**Kick-off: telepresence robot for our own sites**

We run offices and clinics where specialists are often elsewhere. They need to drive to a colleague, talk as if standing there, and drive on. We want a wheeled telepresence robot with a 17 inch screen. We will operate the fleet and pay for its repairs, so our own staff must be able to change the battery or a drive on site with hand tools.

**Volume and cost:** 600 a year. A mid-priced machine: sound, but not a showpiece.

**Size**
- Main camera at least 1350 mm over the floor; overall height at most 1750 mm.
- Footprint within 500 x 750 mm, turning on the spot.
- At most 50 kg, so that two people can lift it into a van.

**Driving**
- About 1.5 m/s on level floors, without marking them.
- Ramps of 1:12 and door sills of 10 mm.
- The driver must see the floor around the base. Obstacles must be sensed over at least 100 degrees ahead.
- If power or control is lost at full speed, it stops within 1 m. Bystanders need a stop control on the machine.

**Knocks**
- A bump into furniture at 0.5 m/s, forward or backward, does no damage.
- A 60 N shove at the middle of the screen, from any side, does not damage the structure.

**Energy**
- 12 V system, 60 W on average, eight hours between charges, recharged overnight.
- It must use our existing floor dock: 14.4 V, 10 A, through two sprung pads 26 mm apart on the machine's centreline. They meet its underside 24.5 mm over the floor.

**Surroundings:** indoors, dry, among the public. No loose cables outside.

Processes and suppliers are open.

# The design

## What the numbers ask for

Eight hours at 60 W is 480 Wh. A 1:12 ramp pulls back with 41 kg x 9.81 x sin 4.76° = 33 N. A bump at 0.5 m/s carries ½ x 41 x 0.5² = 5.1 J. The shove is the awkward load: 60 N acts 1363 mm up, over a base less than 500 mm wide. So weight belongs at the floor, and the head must be light.

## Choices that set the layout

| Question | Chosen | Alternative | Why it loses |
|---|---|---|---|
| Energy | 12 V, 55 Ah lead-acid, 17 kg | lithium pack of about 5 kg | The robot drops to 29 kg, and the sideways tipping force from 55 to 39 N |
| Screen support | two poles, 250 mm apart | one central column | Its foot would land on the battery, which fills the middle of the base |
| Drive | direct hub motors | geared motors in line with the wheels | Only about 30 mm lies between the arm and the wheel bracket's plate; further in is the battery |
| Ground contact | drive wheels and front castor on a rocking arm | all five wheels on a rigid frame | A rigid frame rests on three wheels, so a sill can unload a drive wheel |
| Bumper | skin on a soft cushion, 12 mm of give | stiff skirt, 3 mm of give | Peak force mv²/x rises from 850 to 3400 N |

The battery lies on its broad face between the sides of a folded tray. Its top is 172.5 mm over the floor. The pole stems bolt to the outsides of the tray, beside the battery.

## Keeping the drive wheels on the floor

The arm pivots 75 mm ahead of the drive axle and 147 mm behind the front castor's swivel. The drive wheels therefore take 147/222, about two thirds, of the load at the pivot. Two rear castors carry the rest of the frame.

The arm can turn 8° each way, into rubber pads. The upper pad starts 7 mm clear, so that the foot of a ramp does not at once lift load off the drives. I estimate 189 N on the two drive wheels on the level and 150 N at a ramp's foot, to be tested.

## Torque at each wheel

The wheels lean in 12° at the top, so the 164 mm tyre rolls on a radius of 80.7 mm.

- **Ramp:** 33 N / 2 x 0.081 m = 1.34 N·m, against 3 N·m rated.
- **Drive wheel on a 10 mm sill:** about 95 N x 39 mm = 3.7 N·m, against 8 N·m peak.
- **Front castor on the sill, from rest:** its 25 mm radius needs 1.33 times its load. At about 75 N that is 100 N of push, or 4 N·m a wheel and a grip of 0.53.
- **Both rear castors on the sill, from rest:** their 37.5 mm radius needs 0.93 times their load. At about 138 N for the pair that is 128 N of push, or 5.2 N·m a wheel and a grip of 0.68.
- **Speed:** 1050°/s x 80.7 mm = 1.48 m/s.

Each motor is a bought frameless set. Its stator is bonded to a carrier, which is keyed to a fixed, hollow 42CrMo4 axle, and its magnets are bonded into the hub. The tyre's middle lies between the two bearings, a 6003 and a 6002. Flats on the axle take the torque in a fork that is open below, so a motor comes out with its nut and plugs on.

There is no friction brake. When power or control fails, relays load the windings with resistors, then short them. I estimate 0.8 m from full speed.

## Poles that take a shove

Each pole is a 30 x 35 mm aluminium tube with a 2 mm wall, on an 80 mm spigot at each end. For a fore-and-aft shove, the upper cross-screw hole at the foot sees 30 N x 1.17 m = 35 N·m. With a section modulus near 1560 mm³ that is 22 MPa, or about 70 MPa at the hole's edge. 6063-T6 bears it easily. Four M6 bolts, 28 mm from the middle of their group, hold each lower stem: 30 N x 1.25 m / (4 x 0.028 m) = 335 N each.

In the head, a 2 mm aluminium back panel carries display, boards, speaker and cameras, and bolts to the upper stems. The surround and the rear housing are screwed to this panel and pass a push on to it.

## Pieces and how they are made

At 600 a year, folded sheet needs no dedicated tools. Moulds pay only where the shape is double-curved or has many features, and simple aluminium tools suffice.

| Pieces | Material | Process | What it asks of the shape |
|---|---|---|---|
| Tray, arm, wheel brackets, castor deck, bumper supports | S355, 2.5 to 5 mm | laser, fold; frame and arm welded | straight bends, reliefs |
| Bay wall, stands | S235 | laser, fold where needed | flat blanks |
| Battery cover | galvanised DX51D, 1.5 mm | laser, fold | no coating |
| Shell, top panel | ABS V0 | moulded | draft, walls of 2.6 to 3 mm |
| Bumper skins, head covers | PC-ABS | moulded | even walls, hidden gates |
| Cushions, tyres | TPU | moulded | drafted cells; parting at the crown |
| Poles | 6063-T6 | extruded, rolled, drilled | one large bow radius, straight ends |
| Stems, hubs | 6061-T6 | milled, turned | seats bored in one chucking |
| Axles | 42CrMo4 | turned, milled, hardened, ground | three ground seats |
| Grilles | DC01, 0.8 mm | pierced, pressed | shallow crown |

Bought parts include battery, castors, bearings, display, computer, cameras, laser scanner, fuse and switch.

## Seeing and stopping

The main camera sits over the screen, and a second looks down from under the chin. The scanner's beam lies 197 mm over the floor and sees 115° through a slot in its hood. A red two-pole switch in the hollow behind the poles is one stop control. The other is a latching red button on top of the head, which can be reached from every side. It opens a loop that feeds the motors' relays, so a torn lead stops the robot too. Once the button is turned out again, the robot waits for the driver's next command.

## Leads that nobody sees

Power climbs the left pole and data the right. The left cord's two spare cores serve the head's stop button. Each pole holds a coiled cord with push-pull plugs, so the head lifts off without cutting anything. Motor leads leave through the hollow axles and loop before their clip on the tray, which lets the arm rock.

## Building and repairing it

1. Weld the tray; add rear castors, contacts and lower stems.
2. Pin on the arm and slide the motors up into their forks.
3. Lay in the battery, bolt on the bumper assemblies, and screw down the cover with its board.
4. Set the poles, slide the shell down them and add the top panel.
5. Plug and lower the finished head; fit the wheel caps.

For a battery change, the top panel comes off and four screws free the shell, which slides up the poles; its button is unplugged on the way. Four more free the cover, once the board's leads are unplugged and the fuse's are unbolted. For a drive, the shell is raised likewise and the motor's leads are unplugged and unclipped. With the base propped up, an open spanner loosens the axle nut, and the motor slides down out of its fork.

## Check against the brief

- **Screen, camera, height:** met; 17 inch, 1528 mm and 1600 mm.
- **Footprint:** met as drawn; about 440 mm over the wheel caps and 653 mm over the bumpers.
- **Mass:** met as drawn; 41 kg. Parking brakes and ballast must fit into the 9 kg that are left.
- **Speed, turning:** met; 1.48 m/s, and the two drives turn it on the spot.
- **Floor marking:** to be tested; polyurethane tyres and non-marking castors.
- **Ramp:** torque met; grip at its foot to be tested.
- **Sill:** torque met; the grip for a start from rest with castors against the sill is to be tested. If the tyres slip, the ballast must load the drives more.
- **Floor view:** to be tested. **Sensing:** angle met, 115°; table tops and low objects are missed, as the beam lies in one plane 197 mm over the floor.
- **Stop within 1 m:** to be tested; at 50 kg the estimated 0.8 m grows to 0.98 m, so the resistors must be matched to the final mass. Missed on a 1:12 ramp, where it creeps on at up to 0.1 m/s until it has parking brakes. **Stop control:** met; for the switch in the tail, about 200 mm over the floor, a bystander must stoop, so a second one stands on the head, 1600 mm up, within reach of someone standing.
- **Bump at 0.5 m/s:** sized for 850 N at both ends, which 50 kg would raise to 1040 N; the bumpers and their supports must be checked for the final mass, and the bump is to be tested. A table top passes over the bumpers and strikes the poles; that load has to be worked out.
- **60 N shove:** missed; 55 N or less from the side tips the robot over, and about 52 N from the front can. Poles and stem bolts bear the load; head joints to be tested.
- **Eight hours:** 480 of 660 Wh; to be tested at this discharge rate.
- **Overnight charge:** about six hours estimated; to be tested.
- **Dock:** met; contacts 26 mm apart, 24.5 mm over the floor.
- **Repair with hand tools:** met; the time it takes is to be tested.
- **No outside cables:** met.
- **Indoors, dry, among the public:** dry rooms ask for no seals; the public must wait for the changes below.
- **Cost:** not costed; parts, moulds and assembly must be priced before release.

The trade-offs, with what must change where people could be hurt:

- A 60 N shove from the side tips the robot over. It holds at most 41 x 9.81 x 0.185 / 1.363 = 55 N. From the front, with the rear castors swung forward after reversing, it holds about 402 N x 0.175 m / 1.363 m = 52 N, by estimate. The drive wheels must move outward, and the rear castors outward and back, within 500 x 750 mm, until the robot withstands 60 N from any side with margin. With the wheels 30 mm further out, at the full 500 mm, 41 kg still holds at most 41 x 9.81 x 0.215 / 1.363 = 63 N, so it needs ballast too, within the 50 kg limit; how far and how much has to be worked out.
- A forward push of about 38 N already lifts the rear castors, by estimate, until the upper pad catches the nod. The pivot's place and the pad's gap must be set anew with the larger stance, for hard braking too.
- Without a friction brake, it creeps down a ramp when switched off. Each drive needs a spring-applied parking brake that holds more than the ramp's torque at 50 kg, 50 x 9.81 x sin 4.76° / 2 x 0.081 = 1.65 N·m, and closes only after the resistors have slowed the robot, or the tyres could skid; its room, current, delay and hand release have to be worked out.
- A bump at full speed carries nine times the energy that the bumpers are sized for. So the controller brakes to 0.5 m/s from 1.5 m before anything that the scanner sees in its path, and never reverses faster. At 1 m/s² that takes (1.48² - 0.5²) / 2 = 0.97 m; the distance is to be tested. Table tops and low objects escape the beam, so there a fast bump remains possible unless the driver slows down. A further sensor must cover them; its place and reach are still to be found.
- Using 73% of a lead-acid battery daily shortens its life; its maker must say how many such cycles it lasts.
- The rear castors swing only about 2 mm clear of their deck's upright. Their move back must widen that gap beyond play and tolerances.

The model below still lacks the larger stance with its ballast, the parking brakes and the further sensor. I won't release it until all three are in.

design.py (build123d, millimetres) builds the pieces and their assembly, and ends with product, the parts list, where each made piece names the folder of its shop programs. Its other words: bodies: what moves as one, the first standing still; joins: how the copies of a body hold; joints: a tree, each at 0 in the pose drawn; holds_by: the pair that keeps a setting, or hand, or load; stops: copies that meet at the end of a range; rolls: how it runs on the floor; cables: drawn only; order: each copy with the way it comes from, and how far; show: about six seconds of the product at work; along: threaded on before the wire is fixed; yearly: how many are made in a year; spec: the ratings, loads, sizes and flows of such a product; drives: what moves each axis. Part 1 of 4:

FILE: design.py
"""Telepresence robot: a 17 inch screen on two bowed poles, over a five-wheeled base with two hub motors.

The robot looks toward -y. The origin lies on the floor, under the middle of the drive axle.
"""

from functools import cache
from math import atan2, cos, degrees, pi, radians, sin, tan

from build123d import *


UP = (Align.CENTER, Align.CENTER, Align.MIN)
DOWN = (Align.CENTER, Align.CENTER, Align.MAX)
FAR = 900  # reaches beyond any piece
CLEAR = {3: 3.4, 4: 4.5, 5: 5.5, 6: 6.6, 8: 8.4, 10: 10.5}  # clearance holes
CLINCH = {3: (4.2, 6.3, 1.5), 4: (5.4, 7.9, 2), 5: (6.4, 8.7, 2)}  # self-clinching nuts: shank, body, height
STANDOFF_D, STANDOFF_H = 4.2, 8  # self-clinching M3 standoff, from the sheet's far face
BOARD_T, BOARD_CORNER_R, BOARD_HOLE = 1.6, 2, 3.2
PILOT = 2.3  # for 2.9 thread-forming screws
FLANGE_SCREWS = {"Stem bolt": (6, 12), "Cover screw": (4, 8), "Shell screw": (4, 6), "Housing screw": (4, 8)}  # thread and length; their grips are short
ARM_GROMMET, LARGE_GROMMET, SMALL_GROMMET, GROMMET_LIP = (22, 26), (8, 12), (4, 6), 1.5  # bore and hole; the flanges stand out as far as they are thick
PANEL_SLOT, DECK_SLOT, GROMMET_MOUTH = 44, 28, 10.4  # oval holes that pass a plug, and the open side of the battery cover's


def both(*points):
    """The points, each with its mirror image across the middle."""
    return [(s * p[0], *p[1:]) for p in points for s in (-1, 1)]


def mirrored(half):
    """A whole outline from its right half."""
    return [*half, *[(-x, y) for x, y in reversed(half)]]


def grid(at, dx, dy):
    """The corners of a rectangle about a point."""
    return [(at[0] + i * dx / 2, at[1] + j * dy / 2) for j in (-1, 1) for i in (-1, 1)]


# ---- Base: the skin ----
# A plan is: nose y, front corner x and y, half width at WAIST_Y, rear corner x and y, tail y, front and rear corner radius.
WAIST_Y = 20
PLAN_FOOT_Z, PLAN_FOOT = 30, (-322, 106, -303, 204, 126, 313, 335, 60, 72)
PLAN_SEAM_Z, PLAN_SEAM = 112, (-302, 95, -283, 192, 130, 292, 314, 58, 74)
PLAN_TOP_Z, PLAN_TOP = 228, (-238, 90, -222, 143, 127, 224, 248, 56, 72)  # on a plane that slopes like the roof
RIDGE, ROOF_SLOPE, REAR_ROOF = (150, 249), 11.3, ((250, 213), (350, 156))  # y, z; the roof falls straight to the nose, and in an arc to the tail
RIDGE_R, CROWN_R, CREASE_R = 70, 3300, 9
WALL = 3
SKIRT_Z, FRONT_SEAM_Z, REAR_SEAM_Z, SEAM = 38, 112, 131, 0.6
KINK, KINK_X = ((-108, FRONT_SEAM_Z), (-98.5, 97)), (174, 192)  # the front seam dips over the wheel arch's flare: y and z of its ends, and their x
ARCH_Z, ARCH_R, ARCH_LIP, ARCH_X, ARCH_LEAN, ARCH_FLARE = 80, 94, 6, 194, 7, 40
PANEL_PLAN = ((0, -256), (88, -242), (131, -50), (137, 150))  # nose, corner, flank, rear end of the top panel
PANEL_R, PANEL_T, LEDGE_GAP = 58, 2.6, 0.1
PINHOLES, PINHOLE_D = both((86, 136)), 4  # in the top panel, beside the poles
HATCH_AT, HATCH_SIZE = (0, -156), (80, 104, 16)  # the scanner's opening in the ledge that carries the top panel
SCOOP, SCOOP_AT, SCOOP_TILT, SCOOP_BLEND = (180, 76, 26), (214, 220), 20, 10  # the hollow in the roof behind the poles: its floor, and y and z of the floor's middle
SWITCH_Y, SWITCH_POCKET, POCKET_Z = 231, (48, 32, 8), 204  # the main switch lies sunk in the hollow
BUTTON_AT, BUTTON_TILT, BUTTON_WALL, BUTTON_HOLE = (294.3, 165), 22, 3.3, 16.5  # the lit button in the tail: y and z of its flat seat
BUTTON_HEAD, BUTTON_CAP, BUTTON_RING_D, BUTTON_TRAVEL = (18, 2), (12, 2.8), 14.4, 2.5  # a 16 mm panel push button: diameters and heights
BUTTON_THREAD, BUTTON_DEPTH, BUTTON_TAB, BUTTON_NUT = (16, 15), 26, (0.5, 2.8, 7), (18, 2, 5)  # the nut: across flats, and its faces behind the head on a 2 mm panel
SPRUE_Y, SPRUE_D = 120, 12  # the sprue is drilled out of the ledge
PEGS, PEG_D, PEG_L, PEG_BUSH = both((98, -130), (104, 62)), 6, 15, (10, 9)  # the top panel's pegs stick in rubber bushes
COLLAR_Z, COLLAR_H, COLLAR_FLARE = 238, 15, 7
WELL_D, WELL_WALL = 11, 2.4  # screw wells in the mouldings
LIMITER = (4.5, 6)  # bore and outside of the brass sleeves in the wells' floors, which take the M4 screws' preload off the plastic
PUCK_Y, PUCK_H, PUCK_WALL = -155, 29, 2.4
PUCK_FOOT = (-69, 40, -62, 52, 40, 58, 68, 26, 32)  # plans about the puck's middle, on the roof
PUCK_TOP = (-37, 25, -33, 36, 29, 43, 51, 17, 23)
PUCK_SLOT_Z, PUCK_SLOT_W = (192, 202), 74
PUCK_SCREWS = both((20, PUCK_Y + 40))
GATE_POCKET, GATE_POCKET_Y = (8, 2.4, 0.7), PUCK_Y - 64.8  # in the top panel, under the hood's front rim: room for the vestige of its gate

# ---- Poles ----
POLE_X, POLE_W, POLE_D, POLE_R, POLE_WALL = 125, 30, 35, 12, 2
BOW_Y, BOW_Z, BOW_R = 176, 685, 3500  # the rearmost point of the bow, and its radius
BOW_BELOW, BOW_ABOVE, POLE_LEG, POLE_NECK = 7, 8, 110, 100  # degrees of bow, then the straight ends
POLE_SCREWS, POLE_WASHER = (14, 44), (5.4, 9, 1.8)  # from each end, on wedge-lock washers
STEM_W, STEM_D, STEM_H, SPIGOT_L, SPIGOT_PLAY, STEM_BORE = 33, 38, 70, 80, 0.3, 14
STEM_BOLTS, STEM_THREAD, STEM_DRILL, STEM_CORNER_R = grid((0, -36), 25, 50), 14, 18, 2
HEAD_STEM_D, HEAD_STEM_H, HEAD_STEM_BOLTS = 66, 56, grid((0, -70), 19, 36)  # its slanted foot stands on the back panel
POLE_CABLE_D, CORD_COIL_R, CORD_TURNS = 6, 9.5, 14  # the cord is set to a long spiral, which pulls out by 280 mm
SOCKET_THREAD, SOCKET_TAPPED, SOCKET_L = (16, 1.5), (12, 16), (10, 3, 12)  # M12 push-pull connectors in the spigots' ends: shank, flange, barrel
PLUG_D, PLUG_L, PLUG_MATE, PLUG_CATCH = 16, 52, 9, (3, 5, 0.5)  # the catch's ends, from the plug's mouth, and its depth

# ---- Head: x across, y up and z forward, from the middle of the screen on the surround's face ----
HEAD_Y, HEAD_Z = 48, 1363
HEAD_HALF, HEAD_TOP, HEAD_CORNER_R = 193, 217, 8
CHIN = ((HEAD_HALF, -163), (171, -202), (135, -237), (0, -245))  # shoulder, cheek, corner, middle
SHOULDER_R, CHIN_R = 40, 28
HEAD_WALL, PARTING, DRAFT = 2.8, -24, 1.5
PICTURE = (341, 273)
BULGE, BULGE_R, BROW_R, BAND = 7, 2660, 21, 141.5  # brow and chin bulge forward, beyond BAND
SIDE_BACK, HUMP_BACK, HUMP_HALF = -55, -122, 141  # the rear housing's flanks lean in behind SIDE_BACK
BACK = ((230, -78), (30, -91), (-135, -119), (-255, -70))  # y, z down the middle of the back
BACK_R, HUMP_R, BACK_CROWN_R, BACK_EDGE_R = 900, 90, 2600, 7
CAMERA_Y, LENS_D, LENS_RING_D, LENS_RING_H = 165, 31, 45, 3
GRILLE_T, GRILLE_GLUE, GRILLE_RIM, GRILLE_HOLE, GRILLE_PITCH = 0.8, 0.12, 3, 1.5, 8
VENT_AT, VENT_SIZE, VENT_PITCH, VENTS = (0, 75), (64, 3.5), 7, 8
LID_AT, LID_SIZE, LID_SCREW_X, LID_LEDGE, LID_LEDGE_T = (0, -48), (170, 92, 10), 72, 4, 2.2  # the lid lies on a ledge all round
TONGUE_H, TONGUE_INSET, TONGUE_TAPER, TONGUE_PLAY = 3, 1.35, 0.35, 0.15  # the rear housing's rim enters a rebate in the surround
KEEPER_X, KEEPER_Y, KEEPER_T, KEEPER_REACH = (46, 130), (-70, 20, 120), 1.2, 6  # ribs that hold the tongue from inside
FLOOR_CAMERA_Z, FLOOR_LENS_D, FLOOR_LENS_REACH, LAMP_X, LAMP_WINDOW = -51, 18, 35, 92, 16
LENS_HOOD, LENS_HOOD_GRIP, LENS_HOOD_LEAD = (36, 22, 3.8), 0.4, 0.5  # the bump round the floor camera: foot, top and height
STOP_AT, STOP_COLLAR, STOP_KNOB, STOP_DEPTH, STOP_TRAVEL = (-124, -45.5), (18, 4), (29, 9, 20), 28, 4  # the stop button on the head's top: x and z; collar; the knob's diameter, underside and top

# ---- Head: the inside ----
DISPLAY, DISPLAY_Z, DISPLAY_HOLE_Y = (358.5, 296.5, 12), -3.2, 95  # a 17 inch 5:4 panel, with M3 side holes
BACK_PANEL_Z, BACK_PANEL_T = -34, 2
BACK_PANEL = ((122, -221), (140, -221), (183, -160), (183, 203))
SHELF_Y, SHELF_HALF, SHELF_BACK = -228, 118, -65  # the back panel's lower flange
BRACKET_T, BRACKET_L, BRACKET_FOOT = 1.5, 216, 22
BRACKET_SCREWS = both((166, -60), (166, 60))
SURROUND_SCREWS = both((166, 166), (118, -180))
HOUSING_SCREWS = both((165, 126), (165, -126))
INNER_PANEL_Z, INNER_PANEL_T, INNER_POST = -64, 2.4, 30
INNER_SCREWS = both((45, -14), (45, -108))
COMPUTER_AT, COMPUTER, COMPUTER_HOLES, CHIP_T = (0, 75), (146, 102), (136, 92), 2
SINK, SINK_BASE, SINK_FIN, SINK_POST, FAN, FAN_T, FAN_PITCH = (50, 50, 12), 3, 1.4, 7, 50, 10, 40
SOUND_AT, SOUND, SOUND_HOLES = (-120, 58), (64, 96), (54, 86)
INVERTER_AT, INVERTER, INVERTER_PITCH = (120, 58), (30, 110), 100
LAMP, LAMP_PITCH = (44, 18), 34
CAMERA_BODY, CAMERA_PITCH = (38, 26, 12), 30
SPEAKER_Y, SPEAKER, SPEAKER_CUT, SPEAKER_PITCH, SPEAKER_Z = -188, 52, 48, 42, -1
BOX, BOX_WALL, BOX_SCREW_X = (160, 62, 8), 2.4, 89
MIC_Y, MIC_PITCH, MIC_D, MIC_H, MIC_FOOT, MIC_LINER = 193, 72, 9.7, 4.5, 2.5, 10.8
MIC_LIP, MIC_SQUEEZE, REAR_MIC_TUBE = 4, 0.8, 45  # each tube ends in a lip that presses on the cover
MIC_SCREWS, REAR_MIC_AT = both((1.5 * MIC_PITCH, MIC_Y)), (60, 173)
ANTENNA, ANTENNA_Y, ANTENNA_Z = (9, 45, 0.5), (-122, 178), -13  # in the surround's flanks, which stay on when the back is opened
CAMERA_PLUG_D = 20  # the camera's plug stands in this hole
DISPLAY_LEADS, SPEAKER_LEAD = ((-40, 142), (120, 142)), (-60, SPEAKER_Y)

# ---- Base: frame and suspension ----
TRAY_T, TRAY_Z, TRAY_HALF, TRAY_FRONT, TRAY_REAR, TRAY_SIDE_Z, TRAY_TAIL_Z = 2.5, 30, 106, -135, 268, 100, 118
TAIL_GUSSET = (40, 25)  # length and height under each of the tray's tails, which carry the castor deck; the castors swivel behind it
BATTERY, BATTERY_Y, TERMINAL_POCKET = (203, 229, 140), 71, (20, 36, 38)  # on its broad face
BAY_PLAY, BAY_WALL_H, FOAM, FOAM_R = 2.5, 24, (110, 50, 6), 4
FRONT_TAB, REAR_TAB, TAB_X = (TRAY_FRONT, -58), (194, 236), 130
EAR_Y, EAR_Z = (88, 166), 150
SUPPORT_T, LIP_T, CASTOR_NUT_WAY = 2.5, 2.5, 32
FRONT_DECK = ((66, -275), (94, -248), (153, -110), (TAB_X, -52))  # the first three points bound the flanges
REAR_DECK = ((84, 286), (118, 266), (148, 194))
FRONT_FLANGE_Z, REAR_FLANGE_Z = 50, 78  # the rear castors swivel under the rear flanges
FRONT_DECK_SCREWS, REAR_DECK_SCREWS = both((119, -124), (119, -69)), both((119, 203), (119, 227))
FRONT_LIP = ((150, -225), (112, -190), (128, -150), (160, -85))  # inner edges of the lips that stiffen the skins' flanks and slide on the decks
REAR_LIP, FRONT_LIP_END = ((150, 262), (122, 244), (152, 190), (172, 70)), -121  # the front lips end a stroke ahead of the shell's tabs
WAFFLE_WALL, WAFFLE_STEP, WAFFLE_DRAFT, SKIN_GLUE = 2, 8, 0.5, 0.02
COVER_T, COVER_HALF, COVER_FOOT = 1.5, 102, 26
COVER_SCREWS = both((60, -62), (60, 207))
SHELL_SCREWS = both((92, 14), (92, 106))
BASE_BOARD_AT, BASE_BOARD, BASE_BOARD_MIDDLE = (0, 102), (150, 174), (0, -7)
BASE_BOARD_SCREWS = [*both((70, -89), (70, -2), (70, 75)), (0, -54), (0, 58)]
FUSE_AT, FUSE_HOLDER, FUSE_PITCH, FUSE_EAR_T, FUSE_LEAD_Z = (10, -24), (66, 26, 22), 78, 3, 12  # for a MIDI fuse, 41 long, and its lugs on M5 studs 30 apart
SWITCH, SWITCH_FIXINGS, SWITCH_STUDS, SWITCH_STUD_L = (51, 38, 42), (42, 19), (30, 19), 12  # two 50 A poles side by side, with M3 inserts and M5 studs
ROCKER, ROCKER_SUNK, ROCKER_THROW = (28, 16, 12), 3, 16
SWITCH_Z, SWITCH_STAND = 198, (50, 30)  # the stand's top; its half width and its length
BUNDLE_D, BUNDLE_PITCH, CLIP_AT, CLIP_T, CLIP_REACH = 6, 2.5, (88, 135), 1.2, 11  # a motor's four leads, and their clip on the tray
ARM_T, ARM_BEND_R, ARM_X, PIVOT_Y, PIVOT_Z, PIVOT_D, BUSH_D = 5, 7.5, 112, -75, 70, 10, 12
BOSS_D, BOSS_L, BOSS_PILOT, BOSS_HOLE = 20, 14, 13.7, 14  # the pivot screws' bosses, welded into the tray
RELIEF_Y, RELIEF_Z, RELIEF_R = -129, 55, 6  # the relief behind the bridge's bends has a round floor, as each wheel's load twists the neck under it
ARM_SIDE = ((-185, 62), (-185, 44), (-155, 30), (-115, 30), (-45, 38), (40, 38), (40, 98), (-45, 98), (RELIEF_Y, 80), (RELIEF_Y, RELIEF_Z), (-143, RELIEF_Z), (-143, 62))
BRIDGE_Y, BRIDGE_NOSE = (-185, -143), (26, -242)
ROCK = 8  # the arm's travel each way
LOWER_PAD_Y, LOWER_PAD, LOWER_PAD_WASHER = -155, (20, 16, 30, 6), (6.4, 17, 3)  # foot, tip, height and thread; it stops the arm when the front castor drops
UPPER_PAD_Y, UPPER_PAD, UPPER_PAD_WASHER = -185, (40, 20, 25, 8), (8.4, 24, 2)  # a cone 7 mm over the arm, which leaves it room for a ramp's foot: it takes the frame's nod from 3.3 degrees on, at 100 N/mm and rising
CASTOR_SIZE, REAR_CASTOR_SIZE, CASTOR_TRAIL, CASTOR_STEM = (50, 18, 70, 36), (75, 22, 97, 40), 22, 10  # wheel, its width, height, head
FRONT_CASTOR, REAR_CASTORS, CASTOR_DECK_Y = (0, -222), both((84, 254)), 268
CASTOR_DECK_T, CASTOR_DECK_BEND_R = 4, 7.5  # the rear castors twist their deck at every sill
BLOCK_AT, BLOCK, BLOCK_CORNER_R, BLOCK_WALL, BLOCK_EAR = (0, 217), (50, 34, 71), 5, 2.5, 33
CONTACT_X, CONTACT, CONTACT_T, TERMINAL_REACH = 13, (16, 34), 1.5, 8.5
SCANNER_Y, SCANNER_BEAM, SCANNER, SCANNER_HEAD, SCANNER_PITCH = -165, 25, (39, 39, 18), (35, 16), 28  # the beam's height over its base; base, head
SCANNER_STAND, STAND_FOOT, STAND_T = (42, 46), 20, 2

# ---- Drive wheel: z runs outward along the axle, from the bracket's face ----
CAMBER, WHEEL_X = 12, 150
TYRE_D, TYRE_CROWN_R, TYRE_MID, TYRE_Z, TYRE_LIP_D = 164, 60, 31, (9, 55), 137
CAP_D, CAP_Z, CAP_RISE, CAP_WALL = 135, 56.5, 6.5, 2
HUB_D, HUB_BORE, HUB_Z, HUB_WALL = 146, 134, (9, 52), 4
HUB_BOSS_D, HUB_BOSS_Z, CAP_GROOVE = 42, 58, (53.4, 55.4, 0.6)
HUB_SCREWS, HUB_PCD, HUB_SCREW_HOLE, HUB_COVER_T = 6, 140, 3.2, 4
INNER_BEARING, INNER_BEARING_Z = (17, 35, 10, 22.8), 4  # 6003: bore, outside, width, inner ring
OUTER_BEARING, OUTER_BEARING_Z = (15, 32, 9, 20.4), 42  # 6002
SEAT_TIGHT, KEY_SEAT_W = 0.012, 3.97  # M7 for the outer rings, which turn, and P9 for the key
AXLE_END, AXLE_THREAD, AXLE_FLATS, AXLE_COLLAR, AXLE_SEAT, AXLE_BORE = -21, 14, 14.4, 22, 20, 8
GUIDE_HOLE = (6, 9)  # in the axle's end, for the pin that guides the hub over the stator
AXLE_SLOT_Z, AXLE_SLOT_W, FLATS_END, KEY, KEYWAY_R = (15.5, 29.5), 7, 0.5, (4, 9, 4), 11.8
SPACER_D, SPACER_BORE, AXLE_WASHER, HUB_END_PLAY = 22, 17.1, (15.2, 23, 3.4), 0.1
CARRIER_HUB_Z, CARRIER_RIM, CARRIER_WINDOW = (31, 41), 8, 12
TAPPED = (8, 10)  # blind M3 holes: thread and drill
STATOR_D, STATOR_BORE, STATOR_Z, SLOTS, COIL_END = 120, 80, (17, 39), 27, 4
AIR_GAP, MAGNET_T, POLES = 0.5, 3, 30
HALL, HALL_STEP = (1.5, 4, 6), 3 * 360 / SLOTS  # thickness, width, reach into the stack; three slots are 600 electrical degrees, or 120 back
ENCODER_RING, ENCODER_RING_Z = (46, 56, 2), 11.6  # bore, outside, thickness
ENCODER_BOARD, ENCODER_BOARD_R, ENCODER_HOLES = (40, 19), 29.5, both((16, 32))
WHEEL_BRACKET_T, WHEEL_BRACKET = 4, (48, 64)  # height and width

# ---- Plugs, by their places on the boards ----
BASE_PLUGS = {"battery": (0, -42), "left motor": (-64, -26), "right motor": (64, -26), "left sensors": (-66, 16), "right sensors": (66, 16),
              "head power": (-48, 44), "head data": (48, 45), "charge": (-14, 72), "scanner": (20, 45), "release": (24, 73)}
SOUND_PLUGS = {"computer": (-25, 0), "speaker": (-12, -41), "left lamp": (12, -41), "right lamp": (0, -41), **{f"microphone {k}": (20 - 8 * k, 33) for k in range(6)}}
COMPUTER_PLUGS = {"camera": (54, 22, 15), "floor camera": (54, 2, 15), "power": (54, -24, 11), "display": (34, 43, 7), "sound": (20, 43, 7), "modem": (8, 43, 7),
                  "fan": (-6, 43, 7), "inverter": (-20, 43, 7), "data": (-34, 43, 7)}  # x, y and height
RADIOS, LAMP_PLUG, ENCODER_PLUGS, HARNESS_Z = ((-48, 18), (-48, -16)), (9.5, 0), ((-10, 24), (10, 24)), 214

# ---- Sizes that follow ----
SPIGOT = (POLE_W - 2 * POLE_WALL - SPIGOT_PLAY, POLE_D - 2 * POLE_WALL - SPIGOT_PLAY, POLE_R - POLE_WALL - SPIGOT_PLAY / 2)
FLOOR_Z, TRAY_X = TRAY_Z + TRAY_T, TRAY_HALF + TRAY_T
CASTOR_H, REAR_CASTOR_H = CASTOR_SIZE[2], REAR_CASTOR_SIZE[2]
SCANNER_Z = sum(PUCK_SLOT_Z) / 2 - SCANNER_BEAM  # the beam passes the middle of the hood's slot
BAY_Y = (BATTERY_Y - BATTERY[1] / 2 - BAY_PLAY, BATTERY_Y + BATTERY[1] / 2 + BAY_PLAY)
FRONT_DECK_Z, REAR_DECK_Z = FRONT_SEAM_Z - LIP_T, REAR_SEAM_Z - LIP_T  # the decks' upper faces
FRONT_SKIN, REAR_SKIN = (FRONT_LIP, FRONT_SEAM_Z, -FAR, -ARCH_R / 2), (REAR_LIP, REAR_SEAM_Z, ARCH_R / 2, FAR)
FOAM_GAP = TRAY_HALF - BATTERY[0] / 2
COVER_Z = FLOOR_Z + BATTERY[2] + FOAM_GAP + COVER_T
PANEL_BACK = BACK_PANEL_Z - BACK_PANEL_T
BOARD_Z = BACK_PANEL_Z - STANDOFF_H
WHEEL_Z = TYRE_CROWN_R + (TYRE_D / 2 - TYRE_CROWN_R) * cos(radians(CAMBER)) - TYRE_MID * sin(radians(CAMBER))
LEAD_WINDOW_Z = WHEEL_Z - (WHEEL_X - ARM_X) * tan(radians(CAMBER))
HEAD = Pos(0, HEAD_Y, HEAD_Z) * Rot(90, 0, 0)
FLIP = Rot(0, 180, 0)
BUTTON_PLACE = Pos(0, *BUTTON_AT) * Rot(BUTTON_TILT - 90, 0, 0)
STOP_SEAT = Pos(STOP_AT[0], HEAD_TOP + (STOP_AT[1] - PARTING) * tan(radians(DRAFT)), STOP_AT[1]) * Rot(-90 - DRAFT, 0, 0)  # on the rear housing's top, as the head sees it
STOP_PLACE = HEAD * STOP_SEAT
WHEELS = [Rot(0, 0, turn) * Pos(WHEEL_X, 0, WHEEL_Z) * Rot(0, 90 - CAMBER, 0) for turn in (180, 0)]


def on_bow(angle, run=0):
    """y and z on the pole's middle line: so many degrees above the bow's rearmost point, then straight on."""
    a = radians(angle)
    return BOW_Y - BOW_R * (1 - cos(a)) - run * sin(a), BOW_Z + BOW_R * sin(a) + run * cos(a)


# The pole's ends, with z pointing into the pole and y to the rear; a lower stem has its bolts on its -x side.
POLE_FOOT = Pos(0, *on_bow(-BOW_BELOW, -POLE_LEG)) * Rot(-BOW_BELOW, 0, 0)
POLE_HEAD = Pos(0, *on_bow(BOW_ABOVE, POLE_NECK)) * Rot(BOW_ABOVE, 0, 0) * FLIP
LOWER_STEMS = [Pos(s * POLE_X, 0, 0) * POLE_FOOT * Rot(0, 0, 90 - 90 * s) for s in (-1, 1)]
HEAD_STEMS = [Pos(s * POLE_X, 0, 0) * POLE_HEAD for s in (-1, 1)]
HEAD_STEM_FOOT = POLE_HEAD.inverse() * HEAD * Pos(0, 0, PANEL_BACK)  # the back panel's rear face, as a head stem sees it


def stem_bolts(stems, wall):
    """Where the lower stems' bolts bear, behind a wall of that thickness."""
    return [stem * Pos(-STEM_W / 2 - wall, y, z) * Rot(0, -90, 0) for stem in stems for y, z in STEM_BOLTS]


def head_stem_bolts():
    """The head stems' bolts in the back panel: the left four, then the right four."""
    return [(s * POLE_X + x, y) for s in (-1, 1) for x, y in HEAD_STEM_BOLTS]

# ======== Outer bodies, from which the covers are cut ========

def rim_of(faces):
    """The edges round a patch of faces."""
    edges = [e for f in faces for e in f.edges()]
    return [e for e in edges if edges.count(e) == 1]


def drawn_in(outline, inset):
    """An outline of lines and arcs, offset inward, with true arcs."""
    if not inset:
        return outline
    with BuildSketch(mode=Mode.PRIVATE) as smaller:
        with BuildLine():
            for edge in outline.face().outer_wire().offset_2d(-inset).edges():
                Line(edge @ 0, edge @ 1) if edge.geom_type == GeomType.LINE else ThreePointArc(edge @ 0, edge @ 0.5, edge @ 1)
        make_face()
    return smaller.sketch


def plan(row, inset=0.0, waist=WAIST_Y):
    """A plan of four arcs with round corners."""
    nose, front_x, front_y, half, rear_x, rear_y, tail, front_r, rear_r = row
    with BuildSketch(mode=Mode.PRIVATE) as outline:
        with BuildLine():
            ThreePointArc((-front_x, front_y), (0, nose), (front_x, front_y))
            ThreePointArc((front_x, front_y), (half, waist), (rear_x, rear_y))
            ThreePointArc((rear_x, rear_y), (0, tail), (-rear_x, rear_y))
            ThreePointArc((-rear_x, rear_y), (-half, waist), (-front_x, front_y))
        make_face()
        fillet(outline.vertices().filter_by_position(Axis.Y, front_y - 1, front_y + 1), front_r)
        fillet(outline.vertices().filter_by_position(Axis.Y, rear_y - 1, rear_y + 1), rear_r)
        if inset:
            offset(amount=-inset)
    return outline.sketch


def flowing(row, inset):
    """A plan as one closed spline, so that a loft through it has no creases."""
    arcs = [e for e in plan(row, inset).edges().sort_by(Axis.Y) if e.center().X > -1]
    spots = [edge @ ((k + 0.5) / count) for edge, count in zip(arcs, (6, 2, 12, 2, 6)) for k in range(count)]
    points = mirrored([(p.X, p.Y) for p in sorted(spots, key=lambda p: p.Y) if p.X > 1])
    with BuildSketch(mode=Mode.PRIVATE) as outline:
        with BuildLine():
            Spline(points[11:] + points[:11], periodic=True)  # it closes over the right wheel
        make_face()
    return outline.sketch


@cache
def under_roof(inset=0.0):
    """All that lies under the crowned roof."""
    with BuildPart(mode=Mode.PRIVATE) as roof:
        with BuildSketch(Plane.YZ) as side:
            with BuildLine():
                nose, *rear = [(y, z - inset * 1.02) for y, z in ((-340, roof_z(-340)), RIDGE, *REAR_ROOF)]
                ThreePointArc(*rear)
                Polyline(rear[-1], (rear[-1][0], 0), (nose[0], 0), nose, rear[0])
            make_face()
            fillet(side.vertices().sort_by(Axis.Y)[-1], RIDGE_R - inset)
        axis = Axis((0, 0, RIDGE[1] - CROWN_R), (0, 1, 0))
        revolve(side.sketch.rotate(axis, -5), axis, 10)
    return roof.part


def roof_z(y):
    return RIDGE[1] + (y - RIDGE[0]) * tan(radians(ROOF_SLOPE))


def arch_outline(radius, spread=0.0):
    """A wheel arch seen from the side, about the arch's centre."""
    with BuildSketch(mode=Mode.PRIVATE) as outline:
        with BuildLine():
            lean = radians(spread)
            x, y, low = radius * cos(lean), radius * sin(lean), SKIRT_Z - ARCH_Z - 2
            foot = x + (y - low) * tan(lean)
            ThreePointArc((x, y), (0, radius), (-x, y))
            Polyline((-x, y), (-foot, low), (foot, low), (x, y))
        make_face()
    return outline.sketch


@cache
def flanks(inset=0.0):
    """The base's body without its arches."""
    slope = Plane(Pos(0, 0, PLAN_TOP_Z) * Rot(ROOF_SLOPE, 0, 0))
    with BuildPart(mode=Mode.PRIVATE) as body:
        loft([Plane.XY.offset(PLAN_FOOT_Z) * flowing(PLAN_FOOT, inset), Plane.XY.offset(PLAN_SEAM_Z) * flowing(PLAN_SEAM, inset * 1.06),
              slope * flowing(PLAN_TOP, inset * 1.25)])
        add(under_roof(inset), mode=Mode.INTERSECT)
        fillet(rim_of([f for f in body.faces() if f.bounding_box().min.Z > REAR_SEAM_Z]), CREASE_R - inset)
    return body.part


@cache
def hull(inset=0.0):
    """The base's body, with the flares round the wheels."""
    face = Plane(Pos(ARCH_X, 0, ARCH_Z) * Rot(0, -ARCH_LEAN, 0) * Plane.YZ.location)
    lip, depth = ARCH_R + ARCH_LIP - inset * 0.9, 40
    with BuildPart(mode=Mode.PRIVATE) as flare:
        loft([face.offset(-inset) * arch_outline(lip, 3), face.offset(-depth) * arch_outline(lip + (depth - inset) * tan(radians(ARCH_FLARE)), 3)])
    with BuildPart(mode=Mode.PRIVATE) as body:
        add([flanks(inset), flare.part, flare.part.mirror(Plane.YZ)])
    return body.part


def slab(z0, z1, y0=-FAR, y1=FAR):
    return Pos(-FAR, y0, z0) * Solid.make_box(2 * FAR, y1 - y0, z1 - z0)


def prism(sketch, z0, z1):
    with BuildPart(mode=Mode.PRIVATE) as solid:
        extrude(Plane.XY.offset(z0) * sketch, z1 - z0, dir=(0, 0, 1))
    return solid.part


def polygon(points, radius=0.0):
    with BuildSketch(mode=Mode.PRIVATE) as outline:
        with BuildLine():
            Polyline(*points, close=True)
        make_face()
        if radius:
            fillet(outline.vertices(), radius)
    return outline.sketch


def across(sketch):
    """A side view, in y and z, drawn out across the robot."""
    with BuildPart(mode=Mode.PRIVATE) as solid:
        extrude(Plane.YZ * sketch, FAR / 2, both=True)
    return solid.part


def arch_way():
    with BuildSketch(mode=Mode.PRIVATE) as side:
        with Locations((0, ARCH_Z)):
            Circle(ARCH_R)
            Rectangle(2 * ARCH_R, 2 * ARCH_Z, align=(Align.CENTER, Align.MAX))
    return across(side.sketch)


def under_seam(rise=0.0):
    """All that lies under the seam between the shell and the bumpers."""
    line = [(-FAR / 2, FRONT_SEAM_Z), *KINK, (0, KINK[1][1]), (0, REAR_SEAM_Z), (FAR / 2, REAR_SEAM_Z)]
    return across(polygon([*[(y, z + rise) for y, z in line], (FAR / 2, -ARCH_Z), (-FAR / 2, -ARCH_Z)]))


def bumper_way():
    """The room that the front skin's ends sweep as it gives: the shell is bevelled behind the seam, and the skin slides in under it."""
    slope = [(x + SEAM, z + SEAM) for x, (_, z) in zip(KINK_X, KINK)]
    return along_y(polygon(mirrored([*slope, (slope[1][0], 0)])), KINK[0][0] - WALL, 0)


def panel_outline(inset=0.0):
    nose, corner, flank, end = PANEL_PLAN
    with BuildSketch(mode=Mode.PRIVATE) as outline:
        with BuildLine():
            ThreePointArc((-corner[0], corner[1]), nose, corner)
            for side in (-1, 1):
                rear = TangentArc((side * end[0], end[1]), (side * flank[0], flank[1]), tangent=(0, -1))
                TangentArc(rear @ 1, (side * corner[0], corner[1]), tangent=rear % 1)
            Line((-end[0], end[1]), end)
        make_face()
        fillet(outline.vertices().group_by(Axis.Y)[0], PANEL_R)
        with Locations(*both((POLE_X, end[1]))):  # room for the collars round the poles
            RectangleRounded(POLE_W + 24, POLE_D + 24, POLE_R + 8, mode=Mode.SUBTRACT)
    return drawn_in(outline.sketch, inset)


def well(z0, z1, grow=0.0, draft=1.5):
    """The room of a screw well from its floor at z0 to z1; grown by the wall, its outside."""
    r, h = WELL_D / 2 + grow, abs(z1 - z0) + grow
    cone = Solid.make_cone(r, r + h * tan(radians(draft)), h)
    return Pos(0, 0, z0 - grow) * cone if z1 > z0 else Pos(0, 0, z0 + grow) * FLIP * cone


def collar(inset=0.0):
    """The flare round the right pole's foot."""
    y = on_bow(-BOW_BELOW)[0]
    with BuildPart(mode=Mode.PRIVATE) as flare:
        for rise, grow in ((-6, COLLAR_FLARE + 3), (COLLAR_H * 0.4, 4.2), (COLLAR_H, 2.6)):
            with BuildSketch(Plane.XY.offset(COLLAR_Z + rise)):
                with Locations((POLE_X - max(grow - 6, 0), y - 1.5)):
                    RectangleRounded(POLE_W + 2 * (grow - inset), POLE_D + 2 * (grow + 1.2 - inset), POLE_R + grow - inset)
        loft()
    return flare.part


def collar_way():
    with BuildSketch(mode=Mode.PRIVATE) as way:
        with Locations((POLE_X, on_bow(-BOW_BELOW)[0] - 2)):
            RectangleRounded(POLE_W + 1, POLE_D + 4, POLE_R)
    return prism(way.sketch, COLLAR_Z - 30, FAR)


def dished(inset=0.0):
    """The hull with the recess in which the top panel lies."""
    with BuildPart(mode=Mode.PRIVATE) as recess:
        add(prism(panel_outline(-SEAM - inset * 0.8), REAR_SEAM_Z, FAR / 3))
        add(under_roof(PANEL_T + LEDGE_GAP + inset), mode=Mode.SUBTRACT)
    with BuildPart(mode=Mode.PRIVATE) as body:
        add(hull(inset))
        add(recess.part, mode=Mode.SUBTRACT)
    return body.part


def scoop(grow=0.0):
    """The hollow in the roof behind the poles; grown by the wall, its outside."""
    width, length, radius = SCOOP
    floor, spread = Plane(Pos(0, *SCOOP_AT) * Rot(-SCOOP_TILT, 0, 0)).offset(-grow), grow * tan(radians(45 / 2))
    with BuildPart(mode=Mode.PRIVATE) as hollow:
        with BuildSketch(floor):
            RectangleRounded(width + 2 * spread, length + 2 * spread, radius + spread)
        extrude(amount=12 + grow, taper=-45)
        fillet(hollow.faces().sort_by(Axis(floor.origin, floor.z_dir))[0].edges(), SCOOP_BLEND + grow)
    return hollow.part


def button_flat(sunk=0.0):
    """It flattens the tail's wall for the button's head, and fills it inside for the nut."""
    return BUTTON_PLACE * Pos(0, 0, -sunk) * Solid.make_cylinder(2 * BUTTON_HEAD[0], 2 * WALL)


def switch_pocket(grow=0.0):
    """The hollow round the main switch's rocker; grown by the wall, its outside."""
    width, length, radius = SWITCH_POCKET
    with BuildPart(mode=Mode.PRIVATE) as pocket:
        with BuildSketch(Plane.XY.offset(POCKET_Z - grow)):
            with Locations((0, SWITCH_Y)):
                RectangleRounded(width + 2 * grow, length + 2 * grow, radius + grow)
        extrude(amount=30 + grow, taper=-10)
    return pocket.part


def make_shell():
    with BuildPart() as shell:
        add(dished())
        add([collar(), collar().mirror(Plane.YZ)])
        add([dished(WALL) - scoop(WALL) - switch_pocket(WALL) - button_flat(BUTTON_WALL), scoop() + switch_pocket(), button_flat()], mode=Mode.SUBTRACT)
        add([under_seam(SEAM), arch_way(), collar_way(), collar_way().mirror(Plane.YZ)], mode=Mode.SUBTRACT)
        add([bumper_way(), *bores([BUTTON_PLACE], BUTTON_HOLE)], mode=Mode.SUBTRACT)
        with BuildSketch(Plane.XY.offset(REAR_SEAM_Z)):
            with Locations(HATCH_AT):
                RectangleRounded(*HATCH_SIZE)
            with Locations((0, SPRUE_Y)):
                Circle(SPRUE_D / 2)
            with Locations((0, SWITCH_Y)):
                RectangleRounded(ROCKER[0] + 7, ROCKER[1] + 4, 2)
        extrude(amount=FAR, mode=Mode.SUBTRACT)
        ledge = under_roof(PANEL_T + LEDGE_GAP + WALL / 2)
        feet = [Pos(x, y, roof_z(y) - PEG_L) for x, y in PEGS]  # of the sleeves for the rubber bushes
        add([*[(Pos(*at) * well(COVER_Z + WELL_WALL, FAR / 3, WELL_WALL)) & ledge for at in SHELL_SCREWS],
             *[(foot * Solid.make_cone(PEG_BUSH[0] / 2 + 1.8, PEG_BUSH[0] / 2 + 2.4, 2 * PEG_L)) & ledge for foot in feet]])
        add([*[Pos(*at) * well(COVER_Z + WELL_WALL, FAR / 3) for at in SHELL_SCREWS],
             *[foot * Solid.make_cone(PEG_BUSH[0] / 2 - 0.1, PEG_BUSH[0] / 2 + 0.2, 2 * PEG_L) for foot in feet]], mode=Mode.SUBTRACT)
        with Locations(*[(x, y, COVER_Z) for x, y in SHELL_SCREWS]):
            Cylinder(LIMITER[1] / 2, 4 * WELL_WALL, mode=Mode.SUBTRACT)
    return shell.part


def make_top_panel():
    with BuildPart() as panel:
        add(prism(panel_outline(), REAR_SEAM_Z, FAR / 3))
        add(under_roof(), mode=Mode.INTERSECT)
        add(under_roof(PANEL_T), mode=Mode.SUBTRACT)
        for x, y in PEGS:
            peg = Pos(x, y, roof_z(y) - PEG_L) * Solid.make_cone(PEG_D / 2, PEG_D / 2 + 0.3, 2 * PEG_L)
            add(peg.chamfer(0.8, None, [peg.edges().sort_by(Axis.Z)[0]]) & under_roof(PANEL_T / 2))
            with Locations((x, y, roof_z(y) - PEG_L / 2 + 2.5)):
                Cone(1.6, 1.4, PEG_L / 2 + 3, align=DOWN, mode=Mode.SUBTRACT)
        for x, y in PUCK_SCREWS:  # level seats for the puck's screws
            add((Pos(x, y, puck_seat()) * Solid.make_cone(4.5, 4.8, 10)) & under_roof(PANEL_T / 2))
        with BuildSketch(Plane.XY.offset(REAR_SEAM_Z)):
            with Locations((0, SCANNER_Y)):
                RectangleRounded(SCANNER[0] + 6, SCANNER[1] + 6, 7)
            with Locations(*PUCK_SCREWS):
                Circle(CLEAR[3] / 2)
            with Locations(*PINHOLES):
                Circle(PINHOLE_D / 2)
        extrude(amount=FAR, mode=Mode.SUBTRACT)
        width, length, depth = GATE_POCKET
        with BuildSketch(Plane.XY.offset(roof_z(GATE_POCKET_Y) - depth)):
            with Locations((0, GATE_POCKET_Y)):
                RectangleRounded(width, length, 0.5)
        extrude(amount=PANEL_T, taper=-DRAFT, mode=Mode.SUBTRACT)
    return panel.part


def puck_seat():
    return roof_z(PUCK_SCREWS[0][1]) - PANEL_T - 1.4


def bumper_room(lip, seam_z, y0, y1):
    """The hollow of a bumper skin, under its lips and between them."""
    end = slab(0, FAR, *sorted((lip[0][1], y0 + y1)))
    return hull(WALL) & (slab(0, seam_z - LIP_T) + slab(0, FAR, FRONT_LIP_END, 0) + end + prism(polygon(mirrored(lip)), 0, FAR))


def bumper_skin(lip, seam_z, y0, y1):
    """It is bonded to its cushion and to nothing else; the end has no lip, so that it gives. The front one goes back 12 mm, and then meets its support."""
    with BuildPart() as skin:
        add(hull() & slab(SKIRT_Z, FAR, y0, y1))
        add(bumper_room(lip, seam_z, y0, y1), mode=Mode.SUBTRACT)
        add(arch_way(), mode=Mode.SUBTRACT)
        add(under_seam(), mode=Mode.INTERSECT)
    return skin.part


def make_front_bumper():
    return bumper_skin(*FRONT_SKIN)


def make_rear_bumper():
    return bumper_skin(*REAR_SKIN)


@cache
def puck_body(inset=0.0):
    """The scanner's hood, carried on below the roof."""
    on_roof = Plane(Pos(0, PUCK_Y, roof_z(PUCK_Y)) * Rot(ROOF_SLOPE, 0, 0))
    with BuildPart(mode=Mode.PRIVATE) as body:
        loft([on_roof.offset(-2) * plan(PUCK_FOOT, inset * 1.2, 10), on_roof.offset(PUCK_H - inset) * plan(PUCK_TOP, inset * 0.5, 12)])
        fillet(body.faces().sort_by(Axis.Z)[-1].edges(), 6 - inset)
    return body.part


def puck_slot():
    """The scanner looks out here, over 115 degrees ahead; the slot's sill stands upright for the mould."""
    low, high = PUCK_SLOT_Z
    sill = section(puck_body(PUCK_WALL / 3), Plane.XY.offset(low), mode=Mode.PRIVATE)
    sides = polygon(mirrored([(PUCK_SLOT_W / 2 + 1, low - 11), (PUCK_SLOT_W / 2, high + 1)]))
    return prism(Pos(0, 0, -low) * sill, low - 10, high) & along_y(sides, SCANNER_Y - 100, SCANNER_Y)


def make_puck():
    with BuildPart() as puck:
        add(puck_body())
        add([puck_body(PUCK_WALL), puck_slot()], mode=Mode.SUBTRACT)
        for x, y in PUCK_SCREWS:
            add((Pos(x, y, roof_z(y) - 4) * Solid.make_cone(2.8, 3.5, 2 * PUCK_H)) & puck_body(PUCK_WALL / 2))
            with Locations((x, y, roof_z(y) - 2)):
                Cone(PILOT / 2 + 0.05, PILOT / 2 - 0.2, PUCK_H - 3, align=UP, mode=Mode.SUBTRACT)
        add(under_roof(), mode=Mode.SUBTRACT)
    return puck.part


def make_scanner_window():
    low, high = PUCK_SLOT_Z
    with BuildPart() as window:
        add(puck_body(PUCK_WALL + 0.04) & slab(low - 3, high + 2, -FAR, SCANNER_Y - 3))
        add(puck_body(PUCK_WALL + 1.6), mode=Mode.SUBTRACT)
    return window.part


# ======== Head covers ========

def face_outline(inset=0.0, half=HEAD_HALF, corner_r=HEAD_CORNER_R):
    """The head seen from the front; a smaller half width draws the flanks in."""
    shoulder, cheek, corner, middle = [(x * half / HEAD_HALF, y) for x, y in CHIN]
    left = lambda p: (-p[0], p[1])
    with BuildSketch(mode=Mode.PRIVATE) as outline:
        with BuildLine():
            Polyline(left(shoulder), (-half, HEAD_TOP), (half, HEAD_TOP), shoulder)
            ThreePointArc(shoulder, cheek, corner)
            ThreePointArc(corner, middle, left(corner))
            ThreePointArc(left(corner), left(cheek), left(shoulder))
        make_face()
        for y, radius in ((HEAD_TOP, corner_r), (shoulder[1], SHOULDER_R), (corner[1], CHIN_R)):
            fillet(outline.vertices().filter_by_position(Axis.Y, y - 0.01, y + 0.01), radius)
    return drawn_in(outline.sketch, inset)


def drafted(inset, z, side=1):
    """The head's outline at that depth: it narrows from the parting forward, or on side -1 to the rear."""
    return Plane.XY.offset(z) * face_outline(inset + side * (z - PARTING) * tan(radians(DRAFT)))


def rim_step(inset, taper, height):
    """The head's outline, drawn in and carried forward from the parting."""
    with BuildPart(mode=Mode.PRIVATE) as step:
        loft([Plane.XY.offset(PARTING) * face_outline(inset), Plane.XY.offset(PARTING + height) * face_outline(inset + taper)])
    return step.part


def swung(side, radius, z):
    """A side view, in y and z, swung about an upright axis that lies at that radius from depth z."""
    axis, angle = Axis((0, 0, z - radius), (0, 1, 0)), degrees(240 / abs(radius))
    with BuildPart(mode=Mode.PRIVATE) as solid:
        revolve((Plane.YZ * side).rotate(axis, -angle), axis, 2 * angle)
    return solid.part


@cache
def bulged(inset=0.0):
    """All that lies behind the bulging face of brow and chin."""
    front, top = BULGE - inset, HEAD_TOP + 0.6 - inset
    with BuildSketch(mode=Mode.PRIVATE) as side:
        add(polygon([(-260, front), (top, front), (top + 4, -50), (-260, -50)]))
        fillet(side.vertices().group_by(Axis.Y)[-1].sort_by(Axis.X)[-1], BROW_R - inset)
    return swung(side.sketch, BULGE_R, BULGE)


@cache
def front_body(inset=0.0):
    past = PARTING - bool(inset)
    with BuildPart(mode=Mode.PRIVATE) as body:
        loft([drafted(inset, past), drafted(inset, BULGE + 1)])
        add(bulged(inset), mode=Mode.INTERSECT)
        edge = BAND + inset  # the flat field round the screen
        add(across(polygon([(-edge, -inset), (edge, -inset), (edge + 0.8, 20), (-edge - 0.8, 20)])), mode=Mode.SUBTRACT)
    return body.part


def grille_field(y0, y1, inset):
    """The room of a front grille, seen from the front."""
    with BuildSketch(mode=Mode.PRIVATE) as field:
        add(face_outline(GRILLE_RIM + inset))
        with Locations((0, y0 + inset)):
            Rectangle(FAR, y1 - y0 - 2 * inset, align=(Align.CENTER, Align.MIN), mode=Mode.INTERSECT)
        with Locations((0, CAMERA_Y)):
            Circle(LENS_RING_D / 2 + inset, mode=Mode.SUBTRACT)
            with Locations((0, -LENS_RING_D / 2)):
                Rectangle(LENS_RING_D * 0.6 + 2 * inset, LENS_RING_D / 2, mode=Mode.SUBTRACT)
    return prism(field.sketch, PARTING, 2 * BULGE)


BROW, JAW = (BAND + 1.5, FAR), (-FAR, -BAND - 1.5)


def microphones():
    return [(k * MIC_PITCH, MIC_Y) for k in range(-2, 3)]


def lens_ring(inset=0.0):
    """The raised bezel round the camera; inset, the hollow behind it."""
    foot, top, face = LENS_RING_D / 2 - 0.5 - inset, LENS_D / 2 + 3.5 - inset, BULGE - 0.5 - inset
    return Pos(0, CAMERA_Y) * turned([(0, BULGE - 2 * HEAD_WALL), (foot, BULGE - 2 * HEAD_WALL), (foot - 0.2, face), (top, BULGE + LENS_RING_H - inset), (0, BULGE + LENS_RING_H - inset)])


def keepers():
    """Ribs round the surround's inside; each is a drafted blade across the head, less all but its ends."""
    blade = lambda at: Pos(at, 0) * polygon(mirrored([(KEEPER_T / 2, PARTING - 2), (KEEPER_T * 0.75, BULGE)]))
    with BuildPart(mode=Mode.PRIVATE) as ribs:
        add([*[across(blade(y)) for y in KEEPER_Y], *[along_y(blade(s * x), -FAR / 2, FAR / 2) for x in KEEPER_X for s in (-1, 1)]])
        loft([drafted(KEEPER_REACH, PARTING - 3), drafted(KEEPER_REACH, BULGE + 1)], mode=Mode.SUBTRACT)
    return ribs.part


def rebate():
    """The tongue's room in the surround; it stops at the floor camera's notch, where the gate lies."""
    depth = TONGUE_H + 2 * TONGUE_PLAY
    with BuildPart(mode=Mode.PRIVATE) as groove:
        add(rim_step(TONGUE_INSET - TONGUE_PLAY, TONGUE_TAPER, depth))
        add(rim_step(HEAD_WALL + TONGUE_PLAY + 0.1, -0.1, depth), mode=Mode.SUBTRACT)
        add(along_y(polygon(mirrored([(FLOOR_LENS_D / 2 - 1, PARTING), (FLOOR_LENS_D / 2 - 0.8, PARTING + depth)])), -FAR, 0), mode=Mode.SUBTRACT)
    return groove.part

def make_surround():
    with BuildPart() as surround:
        add([front_body(), lens_ring()])
        add([grille_field(*band, 0) - bulged(GRILLE_T + GRILLE_GLUE) for band in (BROW, JAW)], mode=Mode.SUBTRACT)
        add([front_body(HEAD_WALL) - keepers(), lens_ring(HEAD_WALL)], mode=Mode.SUBTRACT)
        add(rebate(), mode=Mode.SUBTRACT)
        with BuildSketch(Plane.XY.offset(-HEAD_WALL - 0.1)):
            RectangleRounded(*PICTURE, 1)
        extrude(amount=HEAD_WALL + 1, taper=-20, mode=Mode.SUBTRACT)
        for x, y in SURROUND_SCREWS:  # bosses, cored from behind the grilles
            with BuildPart(mode=Mode.PRIVATE) as boss:
                with BuildSketch(Plane.XZ):
                    add(polygon([(0, BACK_PANEL_Z), (3.3, BACK_PANEL_Z), (3.5, -21), (4.4, -19), (5, BULGE), (0, BULGE)]))
                revolve(axis=Axis.Z)
            add((Pos(x, y) * boss.part) & bulged(HEAD_WALL * 0.7))
            with Locations((x, y, -18)):
                Cone(2.4, 3, 30, align=UP, mode=Mode.SUBTRACT)
                Cylinder(PILOT / 2, 40, mode=Mode.SUBTRACT)
        with BuildSketch(Plane.XY.offset(-10)):
            with Locations((0, CAMERA_Y)):
                Circle(LENS_D / 2 + 0.4)
            with Locations((0, SPEAKER_Y)):
                Circle(SPEAKER_CUT / 2 + 2)
            with Locations(*microphones()):
                Circle(4)
        extrude(amount=30, mode=Mode.SUBTRACT)
    return surround.part


@cache
def behind_back(inset=0.0):
    """All that lies in front of the head's back, with its hump over the poles."""
    line = [(y, z + inset * 1.03) for y, z in BACK]
    with BuildSketch(mode=Mode.PRIVATE) as side:
        add(polygon([*line, (line[-1][0], 10), (line[0][0], 10)]))
        for (y, z), radius in ((line[1], BACK_R + inset), (line[2], HUMP_R - inset)):
            fillet(side.vertices().sort_by_distance((y, z, 0))[0], radius)
    return swung(side.sketch, -BACK_CROWN_R, BACK[2][1])


@cache
def rear_body(inset=0.0):
    past, knee = PARTING + bool(inset) * (TONGUE_H + 1), SIDE_BACK + inset * 0.3
    hump = Plane.XY.offset(HUMP_BACK) * face_outline(inset * 1.2 + 3, HUMP_HALF, 3 * HEAD_CORNER_R)
    with BuildPart(mode=Mode.PRIVATE) as body:
        loft([drafted(inset, past, -1), drafted(inset, knee, -1), hump], ruled=True)
        add(behind_back(inset), mode=Mode.INTERSECT)
        fillet(rim_of([f for f in body.faces() if f.normal_at().Z < -0.9]), BACK_EDGE_R - inset)
    return body.part


def pole_screw_seats():
    """Where the cross screws' washers bear on the poles: the lower four, then the upper four."""
    return [Pos(s * POLE_X, 0, 0) * end * Pos(0, POLE_D / 2, z) * Rot(-90, 0, 0) for end in (POLE_FOOT, POLE_HEAD) for s in (-1, 1) for z in POLE_SCREWS]


def rear_band(inset=0.0):
    return slab(-FAR, PARTING - 2 - inset, BAND + 1.5 + inset, HEAD_TOP - 12 - inset)


def bottom_notches():
    """Ways for the floor camera and the lamps, open toward the parting."""
    with BuildPart(mode=Mode.PRIVATE) as ways:
        with BuildSketch(Plane.XZ.offset(-SHELF_Y)):
            for x, d in ((0, FLOOR_LENS_D + 1), (-LAMP_X, LAMP_WINDOW), (LAMP_X, LAMP_WINDOW)):
                with Locations((x, FLOOR_CAMERA_Z + 20)):
                    SlotCenterToCenter(40, d, rotation=90)
        extrude(amount=30)
    return ways.part


def lid_outline(inset):
    with BuildSketch(mode=Mode.PRIVATE) as outline:
        with Locations(LID_AT):
            RectangleRounded(LID_SIZE[0] - 2 * inset, LID_SIZE[1] - 2 * inset, LID_SIZE[2] - inset)
    return outline.sketch


def lid_recess(grow=0.0):
    """The room in which the lid lies; grown by the ledge's thickness, its outside."""
    return prism(lid_outline(-grow), SIDE_BACK + HUMP_BACK, SIDE_BACK) - behind_back(HEAD_WALL + LEDGE_GAP + grow)


def make_rear_housing():
    with BuildPart() as housing:
        add([rear_body(), rim_step(TONGUE_INSET, TONGUE_TAPER, TONGUE_H)])
        add(rear_band() - rear_body(GRILLE_T + GRILLE_GLUE), mode=Mode.SUBTRACT)
        add([rear_body(HEAD_WALL) - lid_recess(LID_LEDGE_T), lid_recess(), bottom_notches()], mode=Mode.SUBTRACT)
        add(bores([STOP_SEAT], BUTTON_HOLE), mode=Mode.SUBTRACT)  # drilled after moulding
        for at in HOUSING_SCREWS:
            add((Pos(*at) * well(PANEL_BACK - WELL_WALL, HUMP_BACK, WELL_WALL)) & rear_body(HEAD_WALL / 2))
            add(Pos(*at) * well(PANEL_BACK - WELL_WALL, HUMP_BACK), mode=Mode.SUBTRACT)
        with Locations(*[(x, y, PANEL_BACK) for x, y in HOUSING_SCREWS]):
            Cylinder(LIMITER[1] / 2, 4 * WELL_WALL, mode=Mode.SUBTRACT)
        with BuildSketch(Plane.XY.offset(SIDE_BACK - 10)):
            add(lid_outline(LID_LEDGE))
            with Locations(VENT_AT):
                with GridLocations(0, VENT_PITCH, 1, VENTS):
                    SlotOverall(*VENT_SIZE)
            with Locations(REAR_MIC_AT, *both((110, REAR_MIC_AT[1])), (-REAR_MIC_AT[0], REAR_MIC_AT[1]), (0, REAR_MIC_AT[1])):
                RectangleRounded(38, 36, 6)  # sound and warm air pass behind the grille
            with Locations(*both((POLE_X, -187))):
                RectangleRounded(POLE_W + 1.6, 88, POLE_R - 2)
            with Locations(*[tuple((HEAD.inverse() * seat * Pos(0, 0, 6)).position)[:2] for seat in pole_screw_seats()[4:]]):
                Circle(6.2)
        extrude(amount=HUMP_BACK, mode=Mode.SUBTRACT)
    return housing.part


def lid_seat():
    return BACK[1][1] - 2


def make_lid():
    with BuildPart() as lid:
        add(prism(lid_outline(0.5), SIDE_BACK + HUMP_BACK, SIDE_BACK))
        add(behind_back(), mode=Mode.INTERSECT)
        add(behind_back(HEAD_WALL), mode=Mode.SUBTRACT)
        for at in both((LID_SCREW_X, LID_AT[1])):
            add((Pos(*at) * well(lid_seat(), HUMP_BACK, WELL_WALL)) & behind_back(HEAD_WALL / 2))
            add(Pos(*at) * well(lid_seat(), HUMP_BACK), mode=Mode.SUBTRACT)
            with Locations((*at, lid_seat())):
                Cylinder(CLEAR[3] / 2, 4 * WELL_WALL, mode=Mode.SUBTRACT)
    return lid.part


def make_lens_hood():
    """It grips the floor camera's barrel, and covers the gap round it; its back lies on z = 0."""
    foot, top, height = LENS_HOOD
    bore = (FLOOR_LENS_D - LENS_HOOD_GRIP) / 2
    with BuildPart() as hood:
        with BuildSketch(Plane.XZ):
            with BuildLine():
                Polyline((top / 2, height), (bore + 0.06, height), (bore, LENS_HOOD_LEAD), (bore + LENS_HOOD_LEAD, 0), (foot / 2, 0), (foot / 2 - 0.1, 1.2))
                RadiusArc((foot / 2 - 0.1, 1.2), (top / 2, height), -foot / 2)
            make_face()
        revolve(axis=Axis.Z)
    return hood.part


def perforations(name):
    """The middles of a grille's holes, in staggered rows."""
    top, count = {"brow": (MIC_Y + 2 * GRILLE_PITCH, 8), "jaw": (-149, 11), "rear": (REAR_MIC_AT[1] + 3 * GRILLE_PITCH, 6)}[name]
    rows = [top - i * GRILLE_PITCH for i in range(count)]
    reach = lambda y: 152 if name == "rear" else 183 - max(-168 - y, 0) * 0.8
    spots = [((k + i % 2 / 2) * GRILLE_PITCH, y) for i, y in enumerate(rows) for k in range(-25, 25)]
    field = [(x, y) for x, y in spots if abs(x) < reach(y) and (name != "brow" or (Vector(x, y) - Vector(0, CAMERA_Y)).length > LENS_RING_D / 2 + 4)]
    half = GRILLE_PITCH / 2  # they stand closer over the speaker and the microphones
    speaker = [(i * half, top - j * half) for i in range(-6, 7) for j in range(2 * count) if Vector(i * half, top - j * half - SPEAKER_Y).length < SPEAKER_CUT / 2 + 1]
    ports = [spot for at in (microphones() if name == "brow" else [REAR_MIC_AT]) for spot in grid(at, half, half)]
    return sorted({*field, *(speaker if name == "jaw" else ports)})


def grille(name, blank):
    with BuildPart() as mesh:
        add(blank)
        with Locations(*perforations(name)):
            Cylinder(GRILLE_HOLE / 2, 2 * -HUMP_BACK, mode=Mode.SUBTRACT)
    return mesh.part


def make_brow_grille():
    return grille("brow", (grille_field(*BROW, 0.3) & bulged()) - bulged(GRILLE_T))


def make_speaker_grille():
    return grille("jaw", (grille_field(*JAW, 0.3) & bulged()) - bulged(GRILLE_T))


def make_rear_grille():
    return grille("rear", (rear_band(0.3) & rear_body()) - rear_body(GRILLE_T))


def make_pole():
    with BuildPart() as pole:
        with BuildLine(Plane.YZ) as path:
            Line(on_bow(-BOW_BELOW, -POLE_LEG), on_bow(-BOW_BELOW))
            ThreePointArc(on_bow(-BOW_BELOW), on_bow(0), on_bow(BOW_ABOVE))
            Line(on_bow(BOW_ABOVE), on_bow(BOW_ABOVE, POLE_NECK))
        with BuildSketch(Plane(POLE_FOOT)):
            RectangleRounded(POLE_W, POLE_D, POLE_R)
            RectangleRounded(POLE_W - 2 * POLE_WALL, POLE_D - 2 * POLE_WALL, POLE_R - POLE_WALL, mode=Mode.SUBTRACT)
        sweep(path=path.line)
        with Locations(*[end * Pos(0, POLE_D / 2, z) * Rot(90, 0, 0) for end in (POLE_FOOT, POLE_HEAD) for z in POLE_SCREWS]):
            Cylinder(CLEAR[5] / 2, 4 * POLE_WALL, mode=Mode.SUBTRACT)
    return pole.part


def turned(points):
    """A solid of revolution about z from points (r, z)."""
    with BuildPart(mode=Mode.PRIVATE) as solid:
        revolve(Plane.XZ * polygon(points), Axis.Z)
    return solid.part


def make_tyre():
    r, (z0, z1), seat = TYRE_D / 2, TYRE_Z, HUB_D / 2 + 0.02
    tread = lambda z: (r - TYRE_CROWN_R + (TYRE_CROWN_R ** 2 - (z - TYRE_MID) ** 2) ** 0.5, z)
    with BuildPart() as tyre:
        with BuildSketch(Plane.XZ) as profile:
            with BuildLine():
                ThreePointArc(tread(z0), tread(TYRE_MID), tread(z1))
                Polyline(tread(z1), (TYRE_LIP_D / 2, z1), (TYRE_LIP_D / 2, HUB_Z[1]), (seat, HUB_Z[1]), (seat, z0), tread(z0))
            make_face()
            fillet(profile.vertices().sort_by_distance((*tread(z1), 0))[0], 5)
            fillet(profile.vertices().sort_by_distance((*tread(z0), 0))[0], 2)
        revolve(axis=Axis.Z)
    return tyre.part
